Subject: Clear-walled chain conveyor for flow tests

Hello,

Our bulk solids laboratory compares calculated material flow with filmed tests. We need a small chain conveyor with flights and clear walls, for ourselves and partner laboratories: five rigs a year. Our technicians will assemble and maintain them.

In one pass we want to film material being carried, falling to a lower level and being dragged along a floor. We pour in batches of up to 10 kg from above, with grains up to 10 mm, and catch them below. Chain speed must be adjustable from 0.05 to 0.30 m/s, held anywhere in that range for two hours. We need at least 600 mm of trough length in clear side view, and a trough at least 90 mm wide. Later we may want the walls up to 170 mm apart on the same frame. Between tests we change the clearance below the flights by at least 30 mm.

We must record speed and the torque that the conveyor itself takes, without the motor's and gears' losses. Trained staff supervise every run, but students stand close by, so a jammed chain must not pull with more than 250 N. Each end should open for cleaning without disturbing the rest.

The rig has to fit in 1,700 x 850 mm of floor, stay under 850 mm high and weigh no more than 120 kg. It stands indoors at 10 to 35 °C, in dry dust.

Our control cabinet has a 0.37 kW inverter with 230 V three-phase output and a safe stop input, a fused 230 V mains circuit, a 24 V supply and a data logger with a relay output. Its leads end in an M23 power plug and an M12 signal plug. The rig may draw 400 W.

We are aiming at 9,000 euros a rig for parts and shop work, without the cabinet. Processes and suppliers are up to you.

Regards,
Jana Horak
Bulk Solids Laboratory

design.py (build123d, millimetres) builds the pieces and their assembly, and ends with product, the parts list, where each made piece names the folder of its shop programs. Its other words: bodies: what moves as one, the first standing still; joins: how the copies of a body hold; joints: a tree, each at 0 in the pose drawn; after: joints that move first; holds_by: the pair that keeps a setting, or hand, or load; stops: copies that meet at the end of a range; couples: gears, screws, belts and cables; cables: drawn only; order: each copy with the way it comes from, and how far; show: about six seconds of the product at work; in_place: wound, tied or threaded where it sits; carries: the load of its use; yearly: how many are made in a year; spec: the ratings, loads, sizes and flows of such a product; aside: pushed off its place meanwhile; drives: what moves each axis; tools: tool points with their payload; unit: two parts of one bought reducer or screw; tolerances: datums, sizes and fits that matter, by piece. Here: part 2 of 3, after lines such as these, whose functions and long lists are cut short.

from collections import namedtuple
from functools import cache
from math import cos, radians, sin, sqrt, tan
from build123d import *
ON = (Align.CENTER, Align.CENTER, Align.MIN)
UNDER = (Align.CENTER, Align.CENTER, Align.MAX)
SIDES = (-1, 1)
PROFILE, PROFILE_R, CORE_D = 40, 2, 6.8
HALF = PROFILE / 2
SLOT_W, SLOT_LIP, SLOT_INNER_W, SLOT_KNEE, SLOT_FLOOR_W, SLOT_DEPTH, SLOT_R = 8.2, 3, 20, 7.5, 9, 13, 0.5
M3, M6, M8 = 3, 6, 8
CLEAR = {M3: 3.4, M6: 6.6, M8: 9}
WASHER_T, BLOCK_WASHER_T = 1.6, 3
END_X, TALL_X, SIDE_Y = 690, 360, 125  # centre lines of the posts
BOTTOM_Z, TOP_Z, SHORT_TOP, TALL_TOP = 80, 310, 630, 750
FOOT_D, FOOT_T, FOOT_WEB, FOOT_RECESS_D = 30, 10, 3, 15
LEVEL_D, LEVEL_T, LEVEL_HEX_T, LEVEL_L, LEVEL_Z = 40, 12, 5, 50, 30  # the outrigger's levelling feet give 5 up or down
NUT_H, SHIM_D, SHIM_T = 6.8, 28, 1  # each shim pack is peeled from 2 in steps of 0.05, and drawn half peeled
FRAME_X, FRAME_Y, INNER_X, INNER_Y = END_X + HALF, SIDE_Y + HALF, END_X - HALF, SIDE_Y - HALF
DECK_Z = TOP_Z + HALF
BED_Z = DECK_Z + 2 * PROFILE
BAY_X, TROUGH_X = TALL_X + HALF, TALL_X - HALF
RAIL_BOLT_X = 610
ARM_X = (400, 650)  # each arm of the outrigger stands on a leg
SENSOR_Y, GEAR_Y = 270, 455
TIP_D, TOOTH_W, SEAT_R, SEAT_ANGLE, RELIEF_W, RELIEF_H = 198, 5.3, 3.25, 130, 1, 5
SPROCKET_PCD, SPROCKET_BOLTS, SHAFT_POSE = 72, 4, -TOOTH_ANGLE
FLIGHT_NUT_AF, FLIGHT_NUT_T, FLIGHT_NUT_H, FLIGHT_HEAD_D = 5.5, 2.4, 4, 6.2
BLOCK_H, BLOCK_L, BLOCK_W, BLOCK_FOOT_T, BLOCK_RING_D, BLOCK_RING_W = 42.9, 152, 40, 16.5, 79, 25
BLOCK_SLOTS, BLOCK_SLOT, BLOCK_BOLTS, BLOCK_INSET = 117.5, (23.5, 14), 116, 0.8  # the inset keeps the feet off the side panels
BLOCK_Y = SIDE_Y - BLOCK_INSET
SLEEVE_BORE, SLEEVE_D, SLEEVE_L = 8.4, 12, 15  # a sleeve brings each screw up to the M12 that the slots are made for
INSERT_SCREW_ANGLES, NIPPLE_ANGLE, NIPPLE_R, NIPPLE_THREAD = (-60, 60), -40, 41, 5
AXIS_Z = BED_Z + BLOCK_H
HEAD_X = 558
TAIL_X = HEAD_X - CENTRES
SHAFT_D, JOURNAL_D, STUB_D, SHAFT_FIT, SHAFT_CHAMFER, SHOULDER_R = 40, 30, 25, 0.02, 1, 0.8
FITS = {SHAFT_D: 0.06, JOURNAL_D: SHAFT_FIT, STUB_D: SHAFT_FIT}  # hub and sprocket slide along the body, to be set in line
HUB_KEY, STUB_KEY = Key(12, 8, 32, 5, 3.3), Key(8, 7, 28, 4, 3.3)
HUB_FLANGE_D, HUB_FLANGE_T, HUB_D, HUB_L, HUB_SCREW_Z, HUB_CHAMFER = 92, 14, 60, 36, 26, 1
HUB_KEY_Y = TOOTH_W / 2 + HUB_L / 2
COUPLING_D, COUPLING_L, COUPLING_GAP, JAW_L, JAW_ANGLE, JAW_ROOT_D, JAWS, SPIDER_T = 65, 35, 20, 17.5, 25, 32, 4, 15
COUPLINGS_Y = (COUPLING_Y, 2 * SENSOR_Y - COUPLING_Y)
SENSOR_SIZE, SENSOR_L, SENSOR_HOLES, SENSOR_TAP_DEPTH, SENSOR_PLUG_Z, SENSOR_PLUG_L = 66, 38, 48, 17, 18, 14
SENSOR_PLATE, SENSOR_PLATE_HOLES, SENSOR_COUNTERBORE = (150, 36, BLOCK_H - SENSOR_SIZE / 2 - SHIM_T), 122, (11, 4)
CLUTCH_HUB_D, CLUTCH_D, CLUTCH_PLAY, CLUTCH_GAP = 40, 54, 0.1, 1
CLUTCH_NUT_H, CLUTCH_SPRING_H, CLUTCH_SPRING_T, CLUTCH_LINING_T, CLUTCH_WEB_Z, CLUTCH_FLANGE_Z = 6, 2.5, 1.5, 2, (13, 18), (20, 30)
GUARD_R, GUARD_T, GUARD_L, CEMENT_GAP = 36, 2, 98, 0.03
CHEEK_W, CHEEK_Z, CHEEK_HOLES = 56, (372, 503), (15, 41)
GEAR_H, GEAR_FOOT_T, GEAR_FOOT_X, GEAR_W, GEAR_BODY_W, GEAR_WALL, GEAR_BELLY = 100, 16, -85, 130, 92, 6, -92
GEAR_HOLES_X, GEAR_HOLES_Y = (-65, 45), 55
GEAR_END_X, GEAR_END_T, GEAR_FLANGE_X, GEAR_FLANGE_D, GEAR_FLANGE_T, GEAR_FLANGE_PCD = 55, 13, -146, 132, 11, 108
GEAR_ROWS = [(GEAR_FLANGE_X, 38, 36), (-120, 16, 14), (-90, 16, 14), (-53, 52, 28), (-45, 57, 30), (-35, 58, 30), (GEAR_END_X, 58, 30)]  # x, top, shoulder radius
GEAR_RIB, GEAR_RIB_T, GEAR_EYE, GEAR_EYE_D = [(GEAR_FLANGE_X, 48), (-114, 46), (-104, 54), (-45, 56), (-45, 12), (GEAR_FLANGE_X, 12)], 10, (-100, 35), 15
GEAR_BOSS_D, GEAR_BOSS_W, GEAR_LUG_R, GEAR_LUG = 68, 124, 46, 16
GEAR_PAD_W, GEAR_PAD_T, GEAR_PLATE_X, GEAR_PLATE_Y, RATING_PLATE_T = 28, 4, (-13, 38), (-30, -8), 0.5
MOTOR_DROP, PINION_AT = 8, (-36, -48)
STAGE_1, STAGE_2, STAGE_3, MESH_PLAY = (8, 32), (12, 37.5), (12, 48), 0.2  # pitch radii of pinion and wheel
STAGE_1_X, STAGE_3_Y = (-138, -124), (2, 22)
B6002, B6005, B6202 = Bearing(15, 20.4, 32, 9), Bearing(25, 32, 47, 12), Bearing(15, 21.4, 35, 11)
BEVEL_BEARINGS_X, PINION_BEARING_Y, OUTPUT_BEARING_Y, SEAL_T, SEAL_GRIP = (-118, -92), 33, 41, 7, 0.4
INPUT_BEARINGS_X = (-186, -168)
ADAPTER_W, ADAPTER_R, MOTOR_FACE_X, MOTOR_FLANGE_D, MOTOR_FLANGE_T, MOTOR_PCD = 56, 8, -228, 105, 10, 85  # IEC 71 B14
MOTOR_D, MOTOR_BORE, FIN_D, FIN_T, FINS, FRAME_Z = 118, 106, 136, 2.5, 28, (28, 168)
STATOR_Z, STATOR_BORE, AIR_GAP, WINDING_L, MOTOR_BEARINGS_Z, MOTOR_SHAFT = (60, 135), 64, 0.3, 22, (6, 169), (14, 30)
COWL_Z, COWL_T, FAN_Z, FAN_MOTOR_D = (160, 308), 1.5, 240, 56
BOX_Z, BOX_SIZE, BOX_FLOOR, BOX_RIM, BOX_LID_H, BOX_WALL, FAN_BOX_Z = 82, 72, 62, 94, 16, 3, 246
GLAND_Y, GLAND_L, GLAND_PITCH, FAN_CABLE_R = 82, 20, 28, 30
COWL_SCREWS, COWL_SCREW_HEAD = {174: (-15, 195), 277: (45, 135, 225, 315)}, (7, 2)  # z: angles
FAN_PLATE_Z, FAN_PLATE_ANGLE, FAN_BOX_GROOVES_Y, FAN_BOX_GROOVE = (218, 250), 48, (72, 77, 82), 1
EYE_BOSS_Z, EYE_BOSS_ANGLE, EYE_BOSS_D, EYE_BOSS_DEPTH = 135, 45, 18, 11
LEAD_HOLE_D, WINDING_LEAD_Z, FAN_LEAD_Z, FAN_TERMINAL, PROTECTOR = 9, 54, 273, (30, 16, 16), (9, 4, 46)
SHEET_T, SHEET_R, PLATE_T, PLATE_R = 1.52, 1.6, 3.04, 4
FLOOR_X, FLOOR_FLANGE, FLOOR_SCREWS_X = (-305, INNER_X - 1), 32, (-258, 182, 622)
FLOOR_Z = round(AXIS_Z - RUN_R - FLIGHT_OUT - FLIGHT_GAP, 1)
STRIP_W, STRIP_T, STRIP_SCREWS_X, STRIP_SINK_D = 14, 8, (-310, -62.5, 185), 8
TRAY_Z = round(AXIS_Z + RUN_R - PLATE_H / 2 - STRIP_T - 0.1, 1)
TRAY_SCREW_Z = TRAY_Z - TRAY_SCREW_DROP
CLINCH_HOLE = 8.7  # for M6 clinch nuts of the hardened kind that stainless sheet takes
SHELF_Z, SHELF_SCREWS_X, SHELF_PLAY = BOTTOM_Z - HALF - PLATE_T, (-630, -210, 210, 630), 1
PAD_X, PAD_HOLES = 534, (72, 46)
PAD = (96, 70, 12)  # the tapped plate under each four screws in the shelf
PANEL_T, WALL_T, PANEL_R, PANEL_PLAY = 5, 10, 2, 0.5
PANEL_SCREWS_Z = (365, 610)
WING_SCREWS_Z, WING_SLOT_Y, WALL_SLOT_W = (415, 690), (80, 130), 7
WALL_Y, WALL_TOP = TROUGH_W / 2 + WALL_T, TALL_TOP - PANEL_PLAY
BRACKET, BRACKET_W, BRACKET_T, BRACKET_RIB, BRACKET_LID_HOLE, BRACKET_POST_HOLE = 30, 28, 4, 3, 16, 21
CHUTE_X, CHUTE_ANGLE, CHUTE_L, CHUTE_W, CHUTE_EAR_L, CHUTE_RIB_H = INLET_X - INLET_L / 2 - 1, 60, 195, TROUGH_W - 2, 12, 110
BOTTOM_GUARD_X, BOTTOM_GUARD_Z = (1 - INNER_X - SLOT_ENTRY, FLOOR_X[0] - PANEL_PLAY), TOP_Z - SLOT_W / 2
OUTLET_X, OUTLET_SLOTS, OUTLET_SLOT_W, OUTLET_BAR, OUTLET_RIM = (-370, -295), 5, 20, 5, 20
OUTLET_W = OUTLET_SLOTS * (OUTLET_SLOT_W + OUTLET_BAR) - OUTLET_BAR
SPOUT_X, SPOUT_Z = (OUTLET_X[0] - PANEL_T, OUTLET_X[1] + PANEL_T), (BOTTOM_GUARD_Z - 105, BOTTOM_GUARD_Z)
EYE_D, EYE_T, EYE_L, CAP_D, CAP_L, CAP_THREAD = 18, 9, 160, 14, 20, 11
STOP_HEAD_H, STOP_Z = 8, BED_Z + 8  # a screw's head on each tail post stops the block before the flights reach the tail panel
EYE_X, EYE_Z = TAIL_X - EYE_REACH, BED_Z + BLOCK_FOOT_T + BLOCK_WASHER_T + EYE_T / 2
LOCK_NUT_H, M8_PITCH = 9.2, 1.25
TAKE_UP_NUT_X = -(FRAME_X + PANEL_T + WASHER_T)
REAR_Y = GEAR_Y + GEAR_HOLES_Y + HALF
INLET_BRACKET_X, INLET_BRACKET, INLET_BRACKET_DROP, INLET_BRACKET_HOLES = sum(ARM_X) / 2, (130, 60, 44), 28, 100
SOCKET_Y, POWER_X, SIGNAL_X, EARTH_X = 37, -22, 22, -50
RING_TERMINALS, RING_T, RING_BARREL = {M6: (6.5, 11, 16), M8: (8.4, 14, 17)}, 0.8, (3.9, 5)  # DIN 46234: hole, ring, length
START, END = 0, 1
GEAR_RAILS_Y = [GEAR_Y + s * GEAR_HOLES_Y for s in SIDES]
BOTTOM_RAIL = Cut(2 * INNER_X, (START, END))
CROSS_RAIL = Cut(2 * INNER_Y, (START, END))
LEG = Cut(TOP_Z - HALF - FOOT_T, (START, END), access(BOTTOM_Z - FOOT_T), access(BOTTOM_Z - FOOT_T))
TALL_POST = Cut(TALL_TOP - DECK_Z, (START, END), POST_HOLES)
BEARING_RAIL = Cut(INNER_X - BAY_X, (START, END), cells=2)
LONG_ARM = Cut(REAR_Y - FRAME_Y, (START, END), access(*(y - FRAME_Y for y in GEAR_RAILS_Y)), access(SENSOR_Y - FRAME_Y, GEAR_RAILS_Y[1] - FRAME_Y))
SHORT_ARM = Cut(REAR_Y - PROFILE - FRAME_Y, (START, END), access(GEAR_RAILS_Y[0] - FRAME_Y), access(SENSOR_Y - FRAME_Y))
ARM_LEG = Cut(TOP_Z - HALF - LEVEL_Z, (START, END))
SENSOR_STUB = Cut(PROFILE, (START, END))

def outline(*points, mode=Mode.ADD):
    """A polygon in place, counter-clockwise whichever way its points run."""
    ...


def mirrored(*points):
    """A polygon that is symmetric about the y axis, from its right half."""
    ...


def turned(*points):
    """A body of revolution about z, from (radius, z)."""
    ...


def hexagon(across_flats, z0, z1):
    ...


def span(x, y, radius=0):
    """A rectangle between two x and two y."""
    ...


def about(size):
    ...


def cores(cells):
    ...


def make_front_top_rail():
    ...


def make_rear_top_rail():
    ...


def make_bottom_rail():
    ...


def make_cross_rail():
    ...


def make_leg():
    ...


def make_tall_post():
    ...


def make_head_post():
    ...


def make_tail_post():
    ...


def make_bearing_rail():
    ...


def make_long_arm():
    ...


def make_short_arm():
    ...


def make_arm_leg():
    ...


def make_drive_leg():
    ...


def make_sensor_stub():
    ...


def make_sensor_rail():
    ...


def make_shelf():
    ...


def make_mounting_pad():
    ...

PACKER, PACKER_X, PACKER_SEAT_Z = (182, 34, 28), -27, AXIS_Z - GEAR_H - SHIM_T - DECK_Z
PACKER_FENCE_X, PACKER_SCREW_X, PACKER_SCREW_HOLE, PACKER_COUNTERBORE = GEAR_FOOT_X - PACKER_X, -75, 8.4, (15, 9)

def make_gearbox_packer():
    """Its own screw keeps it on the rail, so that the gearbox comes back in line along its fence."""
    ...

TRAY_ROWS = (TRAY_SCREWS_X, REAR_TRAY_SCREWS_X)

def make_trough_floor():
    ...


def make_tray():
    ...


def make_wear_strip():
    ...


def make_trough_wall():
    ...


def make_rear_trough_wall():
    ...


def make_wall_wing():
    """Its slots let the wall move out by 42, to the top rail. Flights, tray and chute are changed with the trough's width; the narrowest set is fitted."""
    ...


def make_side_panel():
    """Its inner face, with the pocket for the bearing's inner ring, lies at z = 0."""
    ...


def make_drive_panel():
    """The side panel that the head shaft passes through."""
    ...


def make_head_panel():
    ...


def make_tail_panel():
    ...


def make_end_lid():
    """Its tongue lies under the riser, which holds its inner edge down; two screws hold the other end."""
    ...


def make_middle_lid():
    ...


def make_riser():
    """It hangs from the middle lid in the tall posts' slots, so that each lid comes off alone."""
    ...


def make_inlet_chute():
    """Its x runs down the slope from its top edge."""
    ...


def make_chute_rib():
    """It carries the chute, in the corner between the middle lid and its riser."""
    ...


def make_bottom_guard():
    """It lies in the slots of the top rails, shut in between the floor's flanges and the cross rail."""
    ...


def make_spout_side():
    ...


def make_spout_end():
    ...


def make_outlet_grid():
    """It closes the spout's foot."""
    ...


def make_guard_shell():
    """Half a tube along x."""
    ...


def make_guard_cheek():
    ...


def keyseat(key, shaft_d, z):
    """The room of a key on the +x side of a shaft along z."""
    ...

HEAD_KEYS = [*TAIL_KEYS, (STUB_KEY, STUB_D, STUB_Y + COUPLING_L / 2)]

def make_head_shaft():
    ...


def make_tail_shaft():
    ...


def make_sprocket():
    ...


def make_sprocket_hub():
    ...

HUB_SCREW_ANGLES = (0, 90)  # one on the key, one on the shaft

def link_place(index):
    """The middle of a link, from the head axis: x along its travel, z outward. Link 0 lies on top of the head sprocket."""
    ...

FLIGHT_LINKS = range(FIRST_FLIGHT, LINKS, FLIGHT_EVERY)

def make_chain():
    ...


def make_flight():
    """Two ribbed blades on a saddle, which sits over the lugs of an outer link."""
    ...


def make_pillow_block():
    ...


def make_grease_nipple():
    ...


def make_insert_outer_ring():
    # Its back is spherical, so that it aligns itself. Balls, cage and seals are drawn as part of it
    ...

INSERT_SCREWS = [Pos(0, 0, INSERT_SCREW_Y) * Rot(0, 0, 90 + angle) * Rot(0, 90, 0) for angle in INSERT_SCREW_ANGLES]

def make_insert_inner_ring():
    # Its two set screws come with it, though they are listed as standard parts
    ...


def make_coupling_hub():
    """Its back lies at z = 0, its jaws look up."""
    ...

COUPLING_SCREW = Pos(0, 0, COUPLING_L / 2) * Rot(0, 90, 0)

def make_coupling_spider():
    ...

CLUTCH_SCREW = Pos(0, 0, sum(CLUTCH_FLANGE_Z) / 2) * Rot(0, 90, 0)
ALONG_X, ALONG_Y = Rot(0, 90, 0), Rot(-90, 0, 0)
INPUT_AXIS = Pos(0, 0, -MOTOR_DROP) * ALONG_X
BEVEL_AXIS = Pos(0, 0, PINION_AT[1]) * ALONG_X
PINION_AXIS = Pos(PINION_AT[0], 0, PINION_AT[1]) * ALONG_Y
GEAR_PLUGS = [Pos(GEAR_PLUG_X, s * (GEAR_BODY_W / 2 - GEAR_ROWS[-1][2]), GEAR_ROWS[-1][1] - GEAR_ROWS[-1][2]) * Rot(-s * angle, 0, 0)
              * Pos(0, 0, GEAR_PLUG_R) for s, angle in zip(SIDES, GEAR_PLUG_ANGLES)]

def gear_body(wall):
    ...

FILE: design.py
def make_gearbox_housing():
    top = GEAR_ROWS[-1][1]
    with BuildPart() as housing:
        add(gear_body(0))
        with BuildSketch(Plane.XY.offset(-GEAR_H)):
            add(span((GEAR_FOOT_X, GEAR_END_X + GEAR_END_T), about(GEAR_W)))
            with Locations(*((x, s * GEAR_HOLES_Y) for x in GEAR_HOLES_X for s in SIDES)):
                Circle(CLEAR[M8] / 2 + 0.5, mode=Mode.SUBTRACT)
        extrude(amount=GEAR_FOOT_T)
        with BuildSketch(Plane.YZ.offset(GEAR_END_X)):  # second pair of feet, for wall mounting
            add(mirrored((GEAR_W / 2, -GEAR_H), (GEAR_W / 2, top - 2), (GEAR_W / 2 - GEAR_PAD_W, top - 2), (GEAR_W / 2 - GEAR_PAD_W - 4, top - 6), (12, top)))
        extrude(amount=GEAR_END_T)
        with BuildSketch(Plane.YZ.offset(GEAR_END_X + GEAR_END_T)), GridLocations(GEAR_W - GEAR_PAD_W, 0, 2, 1):
            add(span(about(GEAR_PAD_W), (-GEAR_H, top - 2)))
        extrude(amount=GEAR_PAD_T)
        with BuildSketch(Plane.XZ):  # lifting rib
            add(outline(*GEAR_RIB))
            with Locations(GEAR_EYE):
                Circle(GEAR_EYE_D / 2, mode=Mode.SUBTRACT)
        extrude(amount=GEAR_RIB_T / 2, both=True)
        with BuildSketch(Plane.XZ):  # bearing bosses, and lugs for a torque arm
            Circle(GEAR_BOSS_D / 2)
            with PolarLocations(GEAR_LUG_R - GEAR_LUG / 2, 3, 90, 270):
                RectangleRounded(2 * GEAR_LUG, GEAR_LUG, 4)
        extrude(amount=GEAR_BOSS_W / 2, both=True)
        with Locations(INPUT_AXIS * Pos(0, 0, GEAR_FLANGE_X)):
            Cylinder(GEAR_FLANGE_D / 2, GEAR_FLANGE_T, align=UNDER)
        with Locations(*GEAR_PLUGS):
            Cylinder(10, GEAR_WALL + 2, align=UNDER)
        add(gear_body(GEAR_WALL), mode=Mode.SUBTRACT)
        with BuildSketch(Plane.YZ.offset(BEVEL_BEARINGS_X[0])):  # pedestal of the bevel shaft
            add(span(about(B6002.outside + 2 * GEAR_WALL), (GEAR_BELLY + 1, PINION_AT[1] + B6002.outside / 2 + GEAR_WALL)))
        extrude(amount=BEVEL_BEARINGS_X[1] + B6002.width - BEVEL_BEARINGS_X[0])
        with Locations(BEVEL_AXIS * Pos(0, 0, BEVEL_BEARINGS_X[0])):
            Cylinder(B6002.outside / 2, BEVEL_BEARINGS_X[1] + B6002.width - BEVEL_BEARINGS_X[0], align=ON, mode=Mode.SUBTRACT)
        with Locations(*both_ways(PINION_AXIS, PINION_BEARING_Y)):
            Cylinder(B6002.outside / 2 + 4, B6002.width, align=ON)
        for axis, bearing in ((PINION_AXIS, B6002), (ALONG_Y, B6005)):
            with Locations(axis):
                Cylinder(bearing.outside / 2, GEAR_W, mode=Mode.SUBTRACT)
        with Locations(*(Plane.XZ.offset(y) for y in about(GEAR_BOSS_W))), PolarLocations(GEAR_LUG_R, 3, 90, 270):
            Cylinder(M8 / 2, 24, mode=Mode.SUBTRACT)
        with Locations(INPUT_AXIS * Pos(0, 0, GEAR_FLANGE_X)):
            Cylinder(B6002.outside / 2 - 2, 2 * GEAR_FLANGE_T, mode=Mode.SUBTRACT)
    return housing.part


def make_gearbox_rating_plate():
    (_, top, shoulder), t = GEAR_ROWS[-1], RATING_PLATE_T
    with BuildPart() as plate:
        with BuildSketch(Plane.YZ.offset(GEAR_PLATE_X[0])):
            add(span(about(GEAR_BODY_W + 2 * t), (GEAR_BELLY, top + t), shoulder + t))
            add(span(about(GEAR_BODY_W + 2 * CEMENT_GAP), (GEAR_BELLY, top + CEMENT_GAP), shoulder + CEMENT_GAP), mode=Mode.SUBTRACT)
            add(span(GEAR_PLATE_Y, (0, 2 * top)), mode=Mode.INTERSECT)
        extrude(amount=GEAR_PLATE_X[1] - GEAR_PLATE_X[0])
    return plate.part


def both_ways(axis, distance):
    """Two places that look away from each other along an axis."""
    return [axis * Rot(turn, 0, 0) * Pos(0, 0, distance) for turn in (180, 0)]


ADAPTER_X = GEAR_FLANGE_X - GEAR_FLANGE_T


def make_motor_adapter():
    with BuildPart() as adapter:
        with BuildSketch(Plane.XY.offset(MOTOR_FACE_X)):
            RectangleRounded(ADAPTER_W, ADAPTER_W, ADAPTER_R)
        extrude(amount=ADAPTER_X - MOTOR_FACE_X)
        with Locations((0, 0, ADAPTER_X)):
            Cylinder(GEAR_FLANGE_D / 2, GEAR_FLANGE_T, align=UNDER)
        with Locations((0, 0, MOTOR_FACE_X)):
            Cylinder(MOTOR_FLANGE_D / 2, MOTOR_FLANGE_T, align=ON)
        chamfer(adapter.edges().filter_by(GeomType.CIRCLE).filter_by(lambda e: e.radius > ADAPTER_W / 2), 1)
        Hole(B6002.outside / 2, -2 * MOTOR_FACE_X)
    return adapter.part


def make_flange_bolt_head():
    # The gearmotor comes bolted together; only the heads are drawn
    return hexagon(10, 0, 4)


def make_oil_plug():
    with BuildPart() as plug:
        add(turned((0, 0), (8, 0), (8, 3), (7, 4), (0, 4)))
        add(hexagon(5, 1, 4), mode=Mode.SUBTRACT)
    return plug.part


def make_breather():
    return turned((0, 0), (9, 0), (9, 7), (6, 11), (0, 11))


def make_input_pinion():
    """Its sleeve takes the motor's shaft."""
    bore, depth = MOTOR_SHAFT[0] / 2, MOTOR_FACE_X + MOTOR_SHAFT[1]
    return turned((0, depth), (bore, depth), (bore, MOTOR_FACE_X + 2), (10, MOTOR_FACE_X + 2), (10, INPUT_BEARINGS_X[0]), (B6002.bore / 2, INPUT_BEARINGS_X[0]),
                  (B6002.bore / 2, STAGE_1_X[0]), (STAGE_1[0], STAGE_1_X[0]), (STAGE_1[0], STAGE_1_X[1]), (0, STAGE_1_X[1]))


def make_bevel_shaft():
    wheel, seat, heel = STAGE_1[1] - MESH_PLAY, B6002.bore / 2, PINION_AT[0] - STAGE_2[1]
    return turned((0, STAGE_1_X[0]), (wheel, STAGE_1_X[0]), (wheel, STAGE_1_X[1]), (10, STAGE_1_X[1]), (10, BEVEL_BEARINGS_X[0]), (seat, BEVEL_BEARINGS_X[0]),
                  (seat, heel), (STAGE_2[0] - MESH_PLAY, heel), (STAGE_2[0] * 2 / 3 - MESH_PLAY, heel + STAGE_2[1] / 3), (0, heel + STAGE_2[1] / 3))


def make_pinion_shaft():
    seat, end, (pinion, wheel) = B6002.bore / 2, PINION_BEARING_Y + B6002.width, STAGE_2
    return turned((0, -end), (seat, -end), (seat, -PINION_BEARING_Y), (10, -PINION_BEARING_Y), (10, -pinion - 9), (wheel, -pinion - 9), (wheel, -pinion),
                  (wheel * 2 / 3, -pinion * 2 / 3), (10, -pinion * 2 / 3), (10, STAGE_3_Y[0]), (STAGE_3[0], STAGE_3_Y[0]), (STAGE_3[0], STAGE_3_Y[1]),
                  (10, STAGE_3_Y[1]), (10, PINION_BEARING_Y), (seat, PINION_BEARING_Y), (seat, end), (0, end))


def make_output_shaft():
    seat, wheel, nose, end = (STUB_D - SHAFT_FIT) / 2, STAGE_3[1] - MESH_PLAY, COUPLINGS_Y[1] + COUPLING_GAP / 2 - GEAR_Y, OUTPUT_BEARING_Y + B6005.width
    with BuildPart() as bar:
        add(turned((0, nose), (seat - SHAFT_CHAMFER, nose), (seat, nose + SHAFT_CHAMFER), (seat, -OUTPUT_BEARING_Y), (15, -OUTPUT_BEARING_Y), (15, STAGE_3_Y[0]),
                   (wheel, STAGE_3_Y[0]), (wheel, STAGE_3_Y[1]), (15, STAGE_3_Y[1]), (15, OUTPUT_BEARING_Y), (seat, OUTPUT_BEARING_Y), (seat, end), (0, end)))
        add(keyseat(STUB_KEY, STUB_D, nose + COUPLING_L / 2), mode=Mode.SUBTRACT)
    return bar.part


def ring(bore, outside, height):
    return turned((bore / 2, 0), (outside / 2, 0), (outside / 2, height), (bore / 2, height))


def make_inner_ring(bearing):
    return ring(bearing.bore, bearing.ring, bearing.width)


def make_outer_ring(bearing):
    return ring(bearing.ring + 0.1, bearing.outside, bearing.width)


def make_output_seal():
    """Radial shaft seal DIN 3760 A 25 x 47 x 7; its lip looks to the oil, toward +z."""
    lip, case = B6005.bore / 2 - SEAL_GRIP, B6005.outside / 2 + SEAL_GRIP / 2
    return turned((lip + 1.5, 0), (case, 0), (case, SEAL_T), (case - 2, SEAL_T), (case - 2, 2), (lip + 3, 2), (lip + 3, SEAL_T - 1), (lip + 1, SEAL_T - 1),
                  (lip, SEAL_T - 2), (lip, SEAL_T - 3))


def make_flange_shield():
    wall, seat = MOTOR_BEARINGS_Z[0], MOTOR_BEARINGS_Z[0] + B6202.width
    with BuildPart() as shield:
        add(turned((8, 0), (MOTOR_FLANGE_D / 2, 0), (MOTOR_FLANGE_D / 2, MOTOR_FLANGE_T), (MOTOR_FLANGE_D / 2 - 4, MOTOR_FLANGE_T + 2), (MOTOR_D / 2, FRAME_Z[0] - 8),
                   (MOTOR_D / 2, FRAME_Z[0]), (MOTOR_BORE / 2, FRAME_Z[0]), (MOTOR_BORE / 2 - 8, seat), (B6202.outside / 2, seat), (B6202.outside / 2, wall), (11, wall),
                   (11, wall - 1), (8, wall - 1)))
        with Locations((0, 0, FRAME_Z[0])), PolarLocations(MOTOR_D / 2 + 2, 4, 45):
            Cylinder(6.5, 10, align=UNDER)
    return shield.part


def box_on_motor(z, floor):
    """Outside and inside of a terminal box that stands on the motor's +y side."""
    plane = Plane((0, BOX_RIM, z), x_dir=(1, 0, 0), z_dir=(0, -1, 0))
    with BuildPart() as outside:
        extrude(plane * span(about(BOX_SIZE), about(BOX_SIZE), 8), BOX_RIM - MOTOR_BORE / 2 + 10)
    with BuildPart() as inside:
        extrude(plane * span(about(BOX_SIZE - 2 * BOX_WALL), about(BOX_SIZE - 2 * BOX_WALL), 12), BOX_RIM - floor)
    return outside.part, inside.part


GLANDS_Z = (BOX_Z - GLAND_PITCH / 2, BOX_Z + GLAND_PITCH / 2, FAN_BOX_Z)
GLANDS = [Pos(-BOX_SIZE / 2, GLAND_Y, z) * Rot(0, -90, 0) for z in GLANDS_Z]
GLAND_BORE = 10


def make_motor_frame():
    outside, inside = box_on_motor(BOX_Z, BOX_FLOOR)
    with BuildPart() as frame:
        with BuildSketch(Plane.XY.offset(FRAME_Z[0])):
            Circle(MOTOR_D / 2)
            with PolarLocations(MOTOR_D / 2, FINS):
                Rectangle(FIN_D - MOTOR_D + 2, FIN_T)
            Circle(FIN_D / 2, mode=Mode.INTERSECT)
        extrude(amount=FRAME_Z[1] - FRAME_Z[0])
        with Locations(Rot(0, 0, EYE_BOSS_ANGLE) * Pos(FIN_D / 2, 0, EYE_BOSS_Z) * ALONG_X):  # boss for a lifting eye
            Cylinder(EYE_BOSS_D / 2, EYE_BOSS_DEPTH, align=UNDER)
            Hole(M8 / 2, EYE_BOSS_DEPTH)
        add(outside)
        add(inside, mode=Mode.SUBTRACT)
        Cylinder(MOTOR_BORE / 2, FRAME_Z[1], align=ON, mode=Mode.SUBTRACT)
        with Locations(*GLANDS[:2]):
            Cylinder(GLAND_BORE / 2, 3 * BOX_WALL, mode=Mode.SUBTRACT)
        with Locations(Pos(0, 0, WINDING_LEAD_Z) * ALONG_Y):
            Cylinder(LEAD_HOLE_D / 2, BOX_RIM, align=ON, mode=Mode.SUBTRACT)
    return frame.part


def make_motor_stator():
    with BuildPart() as stator:
        with BuildSketch():
            Circle(MOTOR_BORE / 2)
            Circle(STATOR_BORE / 2, mode=Mode.SUBTRACT)
            with PolarLocations(STATOR_BORE / 2 + 7, 24):
                Rectangle(11, 4.5, mode=Mode.SUBTRACT)
        extrude(amount=STATOR_Z[1] - STATOR_Z[0])
    return stator.part


WINDING_D = MOTOR_BORE - 10


def make_end_winding():
    with BuildPart() as winding:
        add(ring(STATOR_BORE + 4, WINDING_D, WINDING_L))
        fillet(winding.edges().group_by(Axis.Z)[-1], 5)
    return winding.part


def make_motor_rotor():
    nose, seat, cage = MOTOR_SHAFT[0] / 2, B6202.bore / 2, STATOR_BORE / 2 - AIR_GAP
    front, rear = MOTOR_BEARINGS_Z[0] + B6202.width, MOTOR_BEARINGS_Z[1]
    return turned((0, -MOTOR_SHAFT[1]), (nose, -MOTOR_SHAFT[1]), (nose, 0), (seat, 0), (seat, front), (10, front), (10, STATOR_Z[0]), (cage, STATOR_Z[0]),
                  (cage, STATOR_Z[1]), (10, STATOR_Z[1]), (10, rear), (seat, rear), (seat, rear + B6202.width), (0, rear + B6202.width))


def make_rear_shield():
    z, seat = FRAME_Z[1], MOTOR_BEARINGS_Z[1] + B6202.width
    return turned((B6202.outside / 2, z), (MOTOR_D / 2, z), (MOTOR_D / 2, z + 5), (24, z + 8), (22, seat + 4), (0, seat + 4), (0, seat + 1), (12, seat + 1), (12, seat),
                  (B6202.outside / 2, seat))


def cowl_screw_head():
    d, top = COWL_SCREW_HEAD[0], COWL_T + COWL_SCREW_HEAD[1]
    with BuildPart() as head:
        Cylinder(d / 2, top, align=ON)
        fillet(head.edges().sort_by(Axis.Z)[-1], 1.2)
        add(hexagon(2.5, top - 1.5, top), mode=Mode.SUBTRACT)
    return head.part


def make_fan_cowl():
    """With the fan's own terminal box, its grille, and the heads of the screws that hold it and the fan."""
    r, (z0, z1) = FIN_D / 2, COWL_Z
    outside, inside = box_on_motor(FAN_BOX_Z, r + BOX_WALL)
    with BuildPart() as cowl:
        add(turned((0, z0), (r + COWL_T, z0), (r + COWL_T, z1 - 16), (r - 8, z1), (0, z1)))
        add(outside)
        with BuildSketch(*(Plane.XZ.offset(-y) for y in FAN_BOX_GROOVES_Y)), Locations((0, FAN_BOX_Z)):
            Rectangle(2 * BOX_SIZE, 2 * BOX_SIZE)
            RectangleRounded(BOX_SIZE - 2 * FAN_BOX_GROOVE, BOX_SIZE - 2 * FAN_BOX_GROOVE, 7, mode=Mode.SUBTRACT)
            Rectangle(BOX_SIZE, BOX_SIZE / 2, align=(Align.MAX, Align.CENTER), mode=Mode.SUBTRACT)
        extrude(amount=FAN_BOX_GROOVE, mode=Mode.SUBTRACT)
        with Locations(*(Rot(0, 0, angle) * Pos(r, 0, z) * ALONG_X for z, angles in COWL_SCREWS.items() for angle in angles)):
            add(cowl_screw_head())
        add(inside, mode=Mode.SUBTRACT)
        add(turned((0, z0), (r, z0), (r, z1 - 16.5), (r - 9, z1 - COWL_T), (0, z1 - COWL_T)), mode=Mode.SUBTRACT)
        with Locations((0, 0, z1)), PolarLocations(43, 20):
            Box(24, 6, 3 * COWL_T, mode=Mode.SUBTRACT)
        with Locations(GLANDS[2]):
            Cylinder(GLAND_BORE / 2, 3 * BOX_WALL, mode=Mode.SUBTRACT)
        with Locations(Pos(0, 0, FAN_LEAD_Z) * ALONG_Y):
            Cylinder(LEAD_HOLE_D / 2, BOX_RIM, align=ON, mode=Mode.SUBTRACT)
    return cowl.part


def make_fan_rating_plate():
    r = FIN_D / 2 + COWL_T
    with BuildPart() as plate:
        revolve(Plane.XZ * span((r, r + RATING_PLATE_T), FAN_PLATE_Z), Axis.Z, FAN_PLATE_ANGLE)
    return plate.part


def make_fan_motor():
    back = COWL_Z[1] - COWL_T - FAN_Z
    return turned((0, 0), (4, 0), (4, 26), (FAN_MOTOR_D / 2, 26), (FAN_MOTOR_D / 2, back), (0, back))


def make_fan_impeller():
    with BuildPart() as impeller:
        add(ring(8.1, FAN_MOTOR_D, 25))
        with Locations((0, 0, 12.5)), PolarLocations(44, 7):
            Box(38, 26, 1.5, rotation=(35, 0, 0))
    return impeller.part


def make_terminal_lid():
    with BuildPart() as lid:
        extrude(span(about(BOX_SIZE), about(BOX_SIZE), 8), BOX_LID_H, taper=8)
        fillet(lid.edges().group_by(Axis.Z)[-1], 3)
        extrude(span(about(BOX_SIZE - 2 * BOX_WALL), about(BOX_SIZE - 2 * BOX_WALL), 12), BOX_LID_H - BOX_WALL, taper=8, mode=Mode.SUBTRACT)
        with Locations((0, 0, BOX_LID_H)), GridLocations(BOX_SIZE - 20, BOX_SIZE - 20, 2, 2):
            Cylinder(3.5, 2, align=ON)
    return lid.part


TERMINAL_H = GLAND_Y - BOX_FLOOR + 3


def make_terminal_board():
    with BuildPart() as board:
        Box(30, 44, 10, align=ON)
        with GridLocations(16, 14, 2, 3):
            Cylinder(2, TERMINAL_H, align=ON)
            add(hexagon(7, 10, 13))
    return board.part


def make_fan_terminal():
    with BuildPart() as strip:
        Box(*FAN_TERMINAL, align=ON)
        with Locations((0, 0, FAN_TERMINAL[2])), GridLocations(10, 8, 3, 2):
            Hole(2.5, 3)
    return strip.part


def make_cable_gland():
    # Its rubber insert closes on the cable; it is drawn open
    with BuildPart() as gland:
        add(hexagon(19, 0, 4))
        add(turned((0, 4), (9, 4), (9, GLAND_L - 5), (6.5, GLAND_L), (0, GLAND_L)))
        Cylinder(GLAND_BORE / 2, GLAND_L, align=ON, mode=Mode.SUBTRACT)
    return gland.part


# ======== Bought: fasteners and fittings


def shank(d, length):
    return turned((0, -length), (0.42 * d, -length), (d / 2, 0.08 * d - length), (d / 2, 0), (0, 0))


def make_button_screw(d, length):
    head, height, key = {M6: (10.5, 3.3, 4), M8: (14, 4.4, 5)}[d]
    with BuildPart() as screw:
        with BuildSketch(Plane.XZ):
            with BuildLine():
                edge = Polyline((0.62 * key, height), (0, height), (0, 0), (head / 2, 0), (head / 2, 0.15 * height))
                RadiusArc(edge @ 1, edge @ 0, -head / 2)
            make_face()
        revolve(axis=Axis.Z)
        add(shank(d, length))
        add(hexagon(key, 0.4 * height, height), mode=Mode.SUBTRACT)
    return screw.part


def make_cap_screw(d, length):
    head, key = {M3: (5.5, 2.5), M8: (13, 6)}[d]
    with BuildPart() as screw:
        Cylinder(head / 2, d, align=ON)
        chamfer(screw.edges().sort_by(Axis.Z)[-1], d / 12)
        add(shank(d, length))
        add(hexagon(key, 0.45 * d, d), mode=Mode.SUBTRACT)
    return screw.part


def hexagon_head(across_flats, height):
    r, c = across_flats / 2, 0.08 * across_flats
    with BuildPart() as head:
        add(hexagon(across_flats, 0, height))
        add(turned((0, 0), (r - 0.1, 0), (1.2 * r, c), (1.2 * r, height - c), (r - 0.1, height), (0, height)), mode=Mode.INTERSECT)
    return head.part


def make_hex_screw(length):
    with BuildPart() as screw:
        add(hexagon_head(13, 5.3))
        add(shank(M8, length))
    return screw.part


def make_set_screw(d, length):
    with BuildPart() as screw:
        add(shank(d, length))
        add(hexagon(d / 2, -0.39 * d, 0), mode=Mode.SUBTRACT)
    return screw.part


STRIP_HEAD_D = 6.72


def make_strip_screw():
    with BuildPart() as screw:
        add(shank(M3, 16))
        add(turned((0, -STRIP_HEAD_D / 2), (STRIP_HEAD_D / 2, 0), (0, 0)))
        add(hexagon(2, -1.3, 0), mode=Mode.SUBTRACT)
    return screw.part


def make_nut(d, across_flats, height, collar_top=0):
    with BuildPart() as nut:
        add(hexagon_head(across_flats, height))
        if collar_top:
            add(turned((0, height), (0.47 * across_flats, height), (0.4 * across_flats, collar_top), (0, collar_top)))
        Hole(d / 2)
    return nut.part


def make_clinch_nut(d, outside, height):
    return turned((d / 2, -0.9), (CLINCH_HOLE / 2, -0.9), (CLINCH_HOLE / 2, 0), (outside / 2, 0), (outside / 2, height), (d / 2, height))


SLOT_NUT_L, SLOT_NUT_T, SLOT_NUT_PLAY = 20, 7, 0.4


def make_slot_nut():
    """z = 0 is the profile's face; the slot runs along x. Its step stands between the lips, and lengthens the thread."""
    # The sprung ball that keeps it in place is left out
    with BuildPart() as nut:
        with BuildSketch(Plane.YZ):
            add(mirrored((SLOT_INNER_W / 2 - 3, -SLOT_LIP - SLOT_NUT_T), (SLOT_INNER_W / 2 - 0.3, 0.2 - SLOT_KNEE), (SLOT_INNER_W / 2 - 0.3, -SLOT_LIP - 0.4),
                         (SLOT_INNER_W / 2 - 0.7, -SLOT_LIP)))
            add(span(about(SLOT_W - SLOT_NUT_PLAY), (-SLOT_LIP, -SLOT_NUT_PLAY)))
        extrude(amount=SLOT_NUT_L / 2, both=True)
        Hole(M8 / 2)
    return nut.part


def make_key(key):
    """It lies along z; its underside is at x = 0."""
    return keyseat(key, 2 * key.shaft_depth, 0)


def make_lid_bracket():
    """Die-cast gusset: its back at x = 0, its top at z = 0."""
    with BuildPart() as bracket:
        with BuildSketch(Plane.XZ):
            add(outline((0, 0), (BRACKET, 0), (BRACKET, -BRACKET_T), (BRACKET_T, -BRACKET), (0, -BRACKET)))
        extrude(amount=BRACKET_W / 2, both=True)
        with BuildSketch(Plane.XZ):
            add(span((BRACKET_T, BRACKET), (-BRACKET, -BRACKET_T)))
        extrude(amount=BRACKET_W / 2 - BRACKET_RIB, both=True, mode=Mode.SUBTRACT)
        with Locations((BRACKET_LID_HOLE, 0, 0)):
            Hole(CLEAR[M6] / 2)
        with Locations(Pos(0, 0, -BRACKET_POST_HOLE) * ALONG_X):
            Hole(CLEAR[M8] / 2)
    return bracket.part


def make_eye_bolt():
    """The eye's axis is z; the shank points to -x."""
    with BuildPart() as bolt:
        Cylinder(EYE_D / 2, EYE_T)
        with Locations(ALONG_X):
            add(shank(M8, EYE_L))
        Hole(M8 / 2 + 0.1)
    return bolt.part


def make_thread_cap():
    with BuildPart() as cap:
        Cylinder(CAP_D / 2, CAP_L, align=ON)
        fillet(cap.edges().sort_by(Axis.Z)[-1], 4)
        Cylinder(M8 / 2, CAP_THREAD + 3, align=ON, mode=Mode.SUBTRACT)
    return cap.part


def make_foot():
    hole, recess = CLEAR[M8] / 2, FOOT_RECESS_D / 2
    return turned((hole, 0), (hole, -FOOT_WEB), (recess, -FOOT_WEB), (recess, -FOOT_T), (FOOT_D / 2 - 1, -FOOT_T), (FOOT_D / 2, 0))


def make_levelling_foot():
    with BuildPart() as foot:
        add(turned((0, 0), (LEVEL_D / 2, 0), (LEVEL_D / 2, LEVEL_T / 2), (M8, LEVEL_T), (0, LEVEL_T)))
        add(hexagon(13, LEVEL_T, LEVEL_T + LEVEL_HEX_T))
        with Locations(Rot(180, 0, 0)):
            add(shank(M8, LEVEL_L))
    return foot.part


def barrel_mouth(d):
    return Pos(RING_TERMINALS[d][2], 0, RING_BARREL[0] / 2 + RING_T / 4)


def make_ring_terminal(d):
    """Its barrel points to +x."""
    hole, outside, length = RING_TERMINALS[d]
    with BuildPart() as terminal:
        with BuildSketch():
            Circle(outside / 2)
            add(span((0, length), about(RING_BARREL[0])))
            Circle(hole / 2, mode=Mode.SUBTRACT)
        extrude(amount=RING_T)
        with Locations(barrel_mouth(d) * ALONG_X):
            Cylinder(RING_BARREL[0] / 2, RING_BARREL[1], align=UNDER)
    return terminal.part


def make_connector(socket):
    """Its flange lies on z = 0, its keyed mouth looks up, and the cable enters from below."""
    r = socket.thread / 2
    with BuildPart() as connector:
        add(turned((0, -socket.tail), (r - 4, -socket.tail), (r - 1, 6 - socket.tail), (r - 1, -12), (r, -11), (r, 0), (socket.flange / 2, 0), (socket.flange / 2, 3),
                   (r - 1, 3), (r - 1, socket.nose), (r - 3, socket.nose), (r - 3, 5), (0, 5)))
        with Locations((0, 0, 5)):
            with PolarLocations(r / 2 - 1, 8):
                Cylinder(r / 16, socket.nose / 3, align=ON)
            with Locations((r - 3, 0)):
                Box(2, 1.5, socket.nose - 6, align=ON)
    return connector.part


# ======== Where the copies go

X, Y, Z = Vector(1, 0, 0), Vector(0, 1, 0), Vector(0, 0, 1)
CORNERS = [(sx, sy) for sx in SIDES for sy in SIDES]


def seat(origin, z_dir, x_dir):
    return Plane(origin, x_dir=x_dir, z_dir=z_dir).location


def raised(seats, height):
    return [at * Pos(0, 0, height) for at in seats]


def upright(x, y, along, thickness):
    """A panel that stands with its middle plane through x, y."""
    return seat((x, y, 0), along.cross(Z), along) * Pos(0, 0, -thickness / 2)


def end_screws(cut, place, ends=None):
    """Button screws in a profile's cores, their heads one lip's thickness proud."""
    return [place * Pos(x, y, end * cut.length) * Rot(180 * (1 - end), 0, 0) * Pos(0, 0, SLOT_LIP) for end in ends or cut.tapped for x, y in cores(cut.cells)]


LEVELLING_FEET = [Pos(x, REAR_Y - HALF, 0) for x in ARM_X]

# Profiles that carry connector screws: their cut, their places and the ends that are joined
MEMBERS = {
    "Leg": (LEG, [Pos(sx * END_X, sy * SIDE_Y, FOOT_T) for sx, sy in CORNERS], (END,)),
    "Arm leg": (ARM_LEG, raised(LEVELLING_FEET[:1], LEVEL_Z), (END,)),
    "Bottom rail": (BOTTOM_RAIL, [seat((-INNER_X, s * SIDE_Y, BOTTOM_Z), X, Y) for s in SIDES], None),
    "Cross rail": (CROSS_RAIL, [seat((s * END_X, -INNER_Y, z), Y, X) for z in (BOTTOM_Z, TOP_Z) for s in SIDES]
                   + [seat((ARM_X[0] + HALF, y, TOP_Z), X, Y) for y in GEAR_RAILS_Y], None),
    "Tall post": (TALL_POST, [Pos(sx * TALL_X, sy * SIDE_Y, DECK_Z) for sx, sy in CORNERS], (START,)),
    "Bearing rail": (BEARING_RAIL, [seat((sx * BAY_X, sy * SIDE_Y, DECK_Z + PROFILE), X * sx, Y) for sx, sy in CORNERS], None),
    "Long arm": (LONG_ARM, [seat((ARM_X[0], FRAME_Y, TOP_Z), Y, X)], (START,)),
    "Short arm": (SHORT_ARM, [seat((ARM_X[1], FRAME_Y, TOP_Z), Y, X)], None),
    "Sensor stub": (SENSOR_STUB, [Pos(x, SENSOR_Y, DECK_Z) for x in ARM_X], None),
}

HEAD, TAIL = (Pos(x, 0, AXIS_Z) for x in (HEAD_X, TAIL_X))
HEAD_SHAFT, TAIL_SHAFT = (at * Rot(0, SHAFT_POSE, 0) * seat((0, 0, 0), Y, Z) for at in (HEAD, TAIL))
SHAFTS = {"head": HEAD_SHAFT, "tail": TAIL_SHAFT}
BLOCKS = {end: [at * Rot(0, 0, turn) * Pos(0, -BLOCK_Y, 0) for turn in (0, 180)] for end, at in (("head", HEAD), ("tail", TAIL))}
INSERTS = {end: [at * Rot(90, 0, 0) for at in blocks] for end, blocks in BLOCKS.items()}
HUBS = {end: at * Pos(0, 0, TOOTH_W / 2) for end, at in SHAFTS.items()}
COUPLING_HUBS = [at * Rot(180, 0, 0) for y in COUPLINGS_Y for at in both_ways(HEAD_SHAFT * Pos(0, 0, y), COUPLING_L + COUPLING_GAP / 2)]
CLUTCH = COUPLING_HUBS[-1]
FLIGHTS = [HEAD * link_place(i) for i in FLIGHT_LINKS]
GEAR = HEAD * Pos(0, GEAR_Y, 0)
MOTOR = GEAR * seat((MOTOR_FACE_X, 0, -MOTOR_DROP), -X, -Y)
LID_BRACKETS = [seat((sx * BAY_X, sy * SIDE_Y, SHORT_TOP), Z, X * sx) for sx, sy in CORNERS]
CONNECTOR_BRACKET = Pos(INLET_BRACKET_X, REAR_Y, TOP_Z - INLET_BRACKET_DROP)
POWER_AT, SIGNAL_AT, EARTH_AT = (CONNECTOR_BRACKET * Pos(x, SOCKET_Y, PLATE_T) for x in (POWER_X, SIGNAL_X, EARTH_X))
BELOW_BRACKET = Pos(0, 0, -PLATE_T) * Rot(180, 0, 0)
EARTH_RINGS = [EARTH_AT * BELOW_BRACKET * Pos(0, 0, k * RING_T) * Rot(0, 0, angle) for k, angle in enumerate((90, 180))]
EARTH_WASHER, FRAME_EARTH = EARTH_AT * BELOW_BRACKET * Pos(0, 0, 2 * RING_T), seat((ARM_X[0], REAR_Y, TOP_Z), Y, X)
FEET = MEMBERS["Leg"][1]
PACKERS = [Pos(HEAD_X + PACKER_X, y, DECK_Z) for y in GEAR_RAILS_Y]
SMALL_BEARINGS = {"rotor": [GEAR * INPUT_AXIS * Pos(0, 0, x) for x in INPUT_BEARINGS_X], "bevel": [GEAR * BEVEL_AXIS * Pos(0, 0, x) for x in BEVEL_BEARINGS_X],
                  "pinion": both_ways(GEAR * PINION_AXIS, PINION_BEARING_Y)}

# Fixings on the profiles: z out of the face, x along the slot
SLOTS = {
    "shelf": [seat((x, s * SIDE_Y, BOTTOM_Z - HALF), -Z, X) for x in SHELF_SCREWS_X for s in SIDES],
    "floor": [seat((x, s * INNER_Y, TOP_Z), -Y * s, X) for x in FLOOR_SCREWS_X for s in SIDES],
    "tail rail": [seat((-RAIL_BOLT_X, s * SIDE_Y, DECK_Z), -Z, X) for s in SIDES],
    "head rail": [seat((RAIL_BOLT_X, s * SIDE_Y, DECK_Z), -Z, X) for s in SIDES],
    "head block": [Pos(HEAD_X + x, s * SIDE_Y, BED_Z) for x in about(BLOCK_BOLTS) for s in SIDES],
    "tail block": [Pos(TAIL_X + BLOCK_BOLTS / 2, s * SIDE_Y, BED_Z) for s in SIDES],
    "eye": [Pos(EYE_X, s * SIDE_Y, BED_Z) for s in SIDES],
    "stops": [seat((-INNER_X, s * SIDE_Y, STOP_Z), X, Z) for s in SIDES],
    **{f"{side} wings": [seat((sx * TROUGH_X, s * SIDE_Y, z), -X * sx, Z) for z in WING_SCREWS_Z for sx in SIDES] for side, s in zip(("front", "rear"), SIDES)},
    **{f"{side} panels": [seat((sx * x, s * FRAME_Y, z), Y * s, Z) for z in PANEL_SCREWS_Z for sx in SIDES for x in (TALL_X, END_X)]
       for side, s in zip(("front", "rear"), SIDES)},
    **{f"{end} panel": [seat((sx * FRAME_X, s * SIDE_Y, z), X * sx, Z) for z in PANEL_SCREWS_Z for s in SIDES] for end, sx in zip(("tail", "head"), SIDES)},
    **{f"{end} brackets": [seat((sx * BAY_X, s * SIDE_Y, SHORT_TOP - BRACKET_POST_HOLE), X * sx, Z) for s in SIDES] for end, sx in zip(("tail", "head"), SIDES)},
    **{f"{side} feet": [Pos(HEAD_X + x, y, DECK_Z) for x in GEAR_HOLES_X] for side, y in zip(("front", "rear"), GEAR_RAILS_Y)},
    **{f"{side} packer": [at * Pos(PACKER_SCREW_X, 0)] for side, at in zip(("front", "rear"), PACKERS)},
    "sensor": [Pos(HEAD_X + x, SENSOR_Y, BED_Z) for x in about(SENSOR_PLATE_HOLES)],
    **{f"{side} guard": [seat((HEAD_X + sx * (PANEL_PLAY + x), SENSOR_Y + s * HALF, BED_Z - HALF), Y * s, X) for sx in SIDES for x in CHEEK_HOLES]
       for side, s in zip(("front", "rear"), SIDES)},
    "connectors": [seat((INLET_BRACKET_X + x, REAR_Y, TOP_Z), Y, X) for x in about(INLET_BRACKET_HOLES)],
}
PANELS = ("front panels", "rear panels", "tail panel", "head panel")


def over(grip, *fixings):
    """The seats of these fixings, on top of what they clamp."""
    return {name: raised(SLOTS[name], grip) for name in fixings}


def on_washers(seats):
    return {name: raised(group, WASHER_T) for name, group in seats.items()}


SHORT_HEX_SEATS = over(PANEL_T, *PANELS)
LID_SEATS = {"end lids": [Pos(sx * END_X, sy * SIDE_Y, SHORT_TOP + PANEL_T) for sx, sy in CORNERS],
             "middle lid": [Pos(sx * TALL_X, sy * SIDE_Y, TALL_TOP + PANEL_T) for sx, sy in CORNERS]}
LONG_HEX_SEATS = {**over(WALL_T, "front wings", "rear wings", "front guard", "rear guard"), **over(SHIM_T + SENSOR_PLATE[2], "sensor"), **LID_SEATS}
SPROCKET_SEATS = {end: [at * Rot(180, 0, 360 * k / SPROCKET_BOLTS) * Pos(SPROCKET_PCD / 2, 0, TOOTH_W / 2) for k in range(SPROCKET_BOLTS)] for end, at in SHAFTS.items()}
BOLT_SEATS = {**over(PROFILE, "tail rail", "head rail"), **over(PACKER_SEAT_Z + SHIM_T + GEAR_FOOT_T, "front feet", "rear feet")}
TAKE_UP_SEATS = [seat((TAKE_UP_NUT_X, s * SIDE_Y, EYE_Z), -X, Z) for s in SIDES]

TRAY_SEATS = {side: [seat((x, s * WALL_Y, TRAY_SCREW_Z), Y * s, X) for x in row] for side, s, row in zip(("tray front", "tray rear"), SIDES, TRAY_ROWS)}
PAD_SEATS = {"pads": [Pos(s * PAD_X + x, y, SHELF_Z + PLATE_T) for s in SIDES for x in about(PAD_HOLES[0]) for y in about(PAD_HOLES[1])]}
KEY_TOP = {key: d / 2 - key.shaft_depth + key.h for key, d, _ in HEAD_KEYS}

# Pieces with many copies, in the groups in which they are fitted
PLACES = {
    "Frame screw": {f"{name}-{k}": end_screws(cut, at, ends) for name, (cut, places, ends) in MEMBERS.items() for k, at in enumerate(places, 1)},
    "Slot nut": SLOTS,
    "Sheet screw": {**over(PLATE_T, "shelf", "connectors"), **over(SHEET_T, "floor"), "frame earth": raised([FRAME_EARTH], RING_T),
                    **{f"foot {k}": [at * Pos(0, 0, -FOOT_WEB) * Rot(180, 0, 0)] for k, at in enumerate(FEET, 1)}},
    "Washer M8": {**SHORT_HEX_SEATS, **LONG_HEX_SEATS, **SPROCKET_SEATS, **BOLT_SEATS, "take-up": raised(TAKE_UP_SEATS, -WASHER_T)},
    "Bracket screw": over(BRACKET_T, "tail brackets", "head brackets"),
    "Panel screw": on_washers(SHORT_HEX_SEATS),
    "Hex screw": on_washers(LONG_HEX_SEATS),
    "Sprocket screw, thread lock": on_washers(SPROCKET_SEATS),
    "Long bolt": on_washers(BOLT_SEATS),
    "Packer screw": over(PACKER[2] - PACKER_COUNTERBORE[1], "front packer", "rear packer"),
    "Shim pack": {**over(0, "sensor"), **over(PACKER_SEAT_Z, "front feet", "rear feet")},
    "Stop screw": over(0, "stops"),
    "Block sleeve": over(0, "head block", "tail block", "eye"),
    "Block washer": over(BLOCK_FOOT_T, "head block", "tail block", "eye"),
    "Block screw": over(BLOCK_FOOT_T + BLOCK_WASHER_T, "head block", "tail block"),
    "Eye screw": over(BLOCK_FOOT_T + BLOCK_WASHER_T + EYE_T, "eye"),
    "Washer M6": {**PAD_SEATS, "earth": [EARTH_WASHER]},
    "Tray washer": TRAY_SEATS,
    "Button screw": on_washers(TRAY_SEATS),
    "Short button screw": {**on_washers(PAD_SEATS), "earth": [EARTH_AT],
                           "sensor": [seat((HEAD_X + x, SENSOR_Y, BED_Z + SHIM_T + SENSOR_COUNTERBORE[1]), -Z, X) for x in about(SENSOR_HOLES)]},
    "Lock nut": {"earth": raised([EARTH_WASHER], WASHER_T)},
    "Tray nut": {side: [at * Pos(0, 0, -WALL_T - SHEET_T) * Rot(180, 0, 0) for at in seats] for side, seats in TRAY_SEATS.items()},
    "Set screw": {**{f"{end} hub": [at * Pos(0, 0, HUB_SCREW_Z) * Rot(0, 0, angle) * ALONG_X * Pos(0, 0, r + M6)
                                    for angle, r in zip(HUB_SCREW_ANGLES, (KEY_TOP[HUB_KEY], (SHAFT_D - FITS[SHAFT_D]) / 2))] for end, at in HUBS.items()},
                  **{f"{end} inserts": [at * screw * Pos(0, 0, (JOURNAL_D - SHAFT_FIT) / 2 + M6) for at in inserts for screw in INSERT_SCREWS]
                     for end, inserts in INSERTS.items()},
                  "clutch": [CLUTCH * CLUTCH_SCREW * Pos(0, 0, KEY_TOP[STUB_KEY] + M6)]},
    "Coupling screw": {"all": [at * COUPLING_SCREW * Pos(0, 0, KEY_TOP[STUB_KEY] + 2 * M8) for at in COUPLING_HUBS[:-1]]},
    "Pillow block": BLOCKS,
    "Grease nipple": {end: [at * Rot(0, NIPPLE_ANGLE, 0) * Pos(0, 0, NIPPLE_R) for at in blocks] for end, blocks in BLOCKS.items()},
    "Insert outer ring": INSERTS,
    "Insert inner ring": INSERTS,
    "Gear bearing inner ring": SMALL_BEARINGS,
    "Gear bearing outer ring": SMALL_BEARINGS,
}


def places(piece):
    return [at for group in PLACES[piece].values() for at in group]


if __name__ == "__main__":
    leg, bottom_rail, cross_rail, tall_post, bearing_rail = make_leg(), make_bottom_rail(), make_cross_rail(), make_tall_post(), make_bearing_rail()
    head_post, tail_post, sensor_stub, pad, packer = make_head_post(), make_tail_post(), make_sensor_stub(), make_mounting_pad(), make_gearbox_packer()
    wing, side_panel, end_lid, riser = make_wall_wing(), make_side_panel(), make_end_lid(), make_riser()
    spout_side, spout_end = make_spout_side(), make_spout_end()
    sprocket, hub, flight, hub_key, stub_key = make_sprocket(), make_sprocket_hub(), make_flight(), make_key(HUB_KEY), make_key(STUB_KEY)
    block, nipple, insert_outer, insert_inner = make_pillow_block(), make_grease_nipple(), make_insert_outer_ring(), make_insert_inner_ring()
    coupling_hub, spider, bolt_head, winding = make_coupling_hub(), make_coupling_spider(), make_flange_bolt_head(), make_end_winding()
    terminal_lid, gland, bore_cap, foot = make_terminal_lid(), make_cable_gland(), ring(0, B6002.outside, 3), make_foot()
    inner_rings, outer_rings = ({b: make(b) for b in (B6002, B6005, B6202)} for make in (make_inner_ring, make_outer_ring))
    frame_screw, sheet_screw, button_screw = make_button_screw(M8, 20), make_button_screw(M8, 12), make_button_screw(M6, 20)
    block_screw, eye_screw, long_bolt, flight_screw = make_cap_screw(M8, 30), make_cap_screw(M8, 40), make_cap_screw(M8, 50), make_cap_screw(M3, 20)
    panel_screw, hex_screw, set_screw, coupling_screw = make_hex_screw(16), make_hex_screw(20), make_set_screw(M6, M6), make_set_screw(M8, 2 * M8)
    washer_8, washer_6, tray_washer, block_washer = ring(8.4, 16, WASHER_T), ring(6.4, 12, WASHER_T), ring(6.4, 18, WASHER_T), ring(9, 28, BLOCK_WASHER_T)
    small_nut, lock_nut, take_up_nut = make_nut(M3, FLIGHT_NUT_AF, FLIGHT_NUT_T, FLIGHT_NUT_H), make_nut(M6, 10, 5.2, 7), make_nut(M8, 13, NUT_H, LOCK_NUT_H)
    tray_nut, short_screw, strip_screw, slot_nut = make_clinch_nut(M6, 11, 4), make_button_screw(M6, 16), make_strip_screw(), make_slot_nut()
    lid_bracket, eye_bolt, thread_cap = make_lid_bracket(), make_eye_bolt(), make_thread_cap()
    guard_shell, guard_cheek, earth_ring, bracket_screw = make_guard_shell(), make_guard_cheek(), make_ring_terminal(M6), make_button_screw(M8, 16)
    levelling_foot, foot_nut, shim_pack, stop_screw = make_levelling_foot(), make_nut(M8, 13, NUT_H), ring(CLEAR[M8], SHIM_D, SHIM_T), make_cap_screw(M8, 12)
    block_sleeve, lining = ring(SLEEVE_BORE, SLEEVE_D, SLEEVE_L), ring(CLUTCH_HUB_D + CLUTCH_PLAY, CLUTCH_D, CLUTCH_LINING_T)

    assembly = Compound(children=[
        *[at * leg for at in MEMBERS["Leg"][1]],  # Leg
        *[at * bottom_rail for at in MEMBERS["Bottom rail"][1]],  # Bottom rail
        *[at * cross_rail for at in MEMBERS["Cross rail"][1]],  # Cross rail
        seat((-FRAME_X, -SIDE_Y, TOP_Z), X, Y) * make_front_top_rail(),  # Front top rail-1
        seat((-FRAME_X, SIDE_Y, TOP_Z), X, Y) * make_rear_top_rail(),  # Rear top rail-1
        *[at * tall_post for at in MEMBERS["Tall post"][1]],  # Tall post
        *[at * bearing_rail for at in MEMBERS["Bearing rail"][1]],  # Bearing rail
        *[Pos(END_X, s * SIDE_Y, DECK_Z) * head_post for s in SIDES],  # Head post
        *[Pos(-END_X, s * SIDE_Y, DECK_Z) * tail_post for s in SIDES],  # Tail post
        MEMBERS["Long arm"][1][0] * make_long_arm(),  # Long arm-1
        MEMBERS["Short arm"][1][0] * make_short_arm(),  # Short arm-1
        MEMBERS["Arm leg"][1][0] * make_arm_leg(),  # Arm leg-1
        LEVELLING_FEET[1] * Pos(0, 0, LEVEL_Z) * make_drive_leg(),  # Drive leg-1
        *[at * sensor_stub for at in MEMBERS["Sensor stub"][1]],  # Sensor stub
        seat((ARM_X[0] - HALF, SENSOR_Y, BED_Z - HALF), X, Y) * make_sensor_rail(),  # Sensor rail-1
        *[at * foot for at in FEET],  # Foot
        *[at * levelling_foot for at in LEVELLING_FEET],  # Levelling foot
        *[at * foot_nut for at in raised(LEVELLING_FEET, LEVEL_Z - NUT_H)],  # Foot nut
        Pos(0, 0, SHELF_Z) * make_shelf(),  # Shelf-1
        *[Pos(s * PAD_X, 0, SHELF_Z - PAD[2]) * pad for s in SIDES],  # Mounting pad

        Pos(0, 0, FLOOR_Z) * make_trough_floor(),  # Trough floor-1
        Pos(0, 0, TRAY_Z) * make_tray(),  # Tray-1
        Pos(0, 0, TRAY_Z) * make_wear_strip(),  # Wear strip-1
        *[Pos(x, 0, TRAY_Z + STRIP_T - (STRIP_SINK_D - STRIP_HEAD_D) / 2) * strip_screw for x in STRIP_SCREWS_X],  # Strip screw
        *[seat((x, 0, TRAY_Z - SHEET_T), -Z, X) * small_nut for x in STRIP_SCREWS_X],  # Strip nut
        upright(0, WALL_T / 2 - WALL_Y, X, WALL_T) * make_trough_wall(),  # Trough wall-1
        upright(0, WALL_Y - WALL_T / 2, X, WALL_T) * make_rear_trough_wall(),  # Rear trough wall-1
        *[upright(sx * (TROUGH_X - WALL_T / 2), 0, Y * sy, WALL_T) * wing for sy, sx in CORNERS],  # Wall wing
        *[upright(sx * (TALL_X + END_X) / 2, sy * (FRAME_Y + PANEL_T / 2), X * -sy, PANEL_T) * side_panel for sy, sx in CORNERS[:3]],  # Side panel
        upright((TALL_X + END_X) / 2, FRAME_Y + PANEL_T / 2, -X, PANEL_T) * make_drive_panel(),  # Drive panel-1
        upright(FRAME_X + PANEL_T / 2, 0, Y, PANEL_T) * make_head_panel(),  # Head panel-1
        upright(-FRAME_X - PANEL_T / 2, 0, Y, PANEL_T) * make_tail_panel(),  # Tail panel-1
        *[seat((0, 0, SHORT_TOP), Z, X * s) * end_lid for s in SIDES],  # End lid
        *[upright(s * TALL_X, 0, Y, PANEL_T) * riser for s in SIDES],  # Riser
        Pos(0, 0, TALL_TOP) * make_middle_lid(),  # Middle lid-1
        Pos(CHUTE_X, 0, TALL_TOP) * Rot(0, CHUTE_ANGLE, 0) * Pos(0, 0, -PANEL_T) * make_inlet_chute(),  # Inlet chute-1
        upright(0, 0, X, WALL_T) * make_chute_rib(),  # Chute rib-1
        Pos(0, 0, BOTTOM_GUARD_Z) * make_bottom_guard(),  # Bottom guard-1
        *[upright(0, s * (OUTLET_W + PANEL_T) / 2, X, PANEL_T) * spout_side for s in SIDES],  # Spout side
        *[upright(x, 0, Y, PANEL_T) * spout_end for x in (OUTLET_X[0] - PANEL_T / 2, OUTLET_X[1] + PANEL_T / 2)],  # Spout end
        Pos(0, 0, SPOUT_Z[0] - PANEL_T) * make_outlet_grid(),  # Outlet grid-1
        *[at * lid_bracket for at in LID_BRACKETS],  # Lid bracket

        HEAD_SHAFT * make_head_shaft(),  # Head shaft-1
        TAIL_SHAFT * make_tail_shaft(),  # Tail shaft-1
        *[at * Pos(0, 0, -TOOTH_W / 2) * sprocket for at in SHAFTS.values()],  # Sprocket
        *[at * hub for at in HUBS.values()],  # Sprocket hub
        *[at * Pos(KEY_TOP[HUB_KEY] - HUB_KEY.h, 0, HUB_KEY_Y) * hub_key for at in SHAFTS.values()],  # Hub key
        HEAD * make_chain(),  # Chain-1
        *[at * flight for at in FLIGHTS],  # Flight
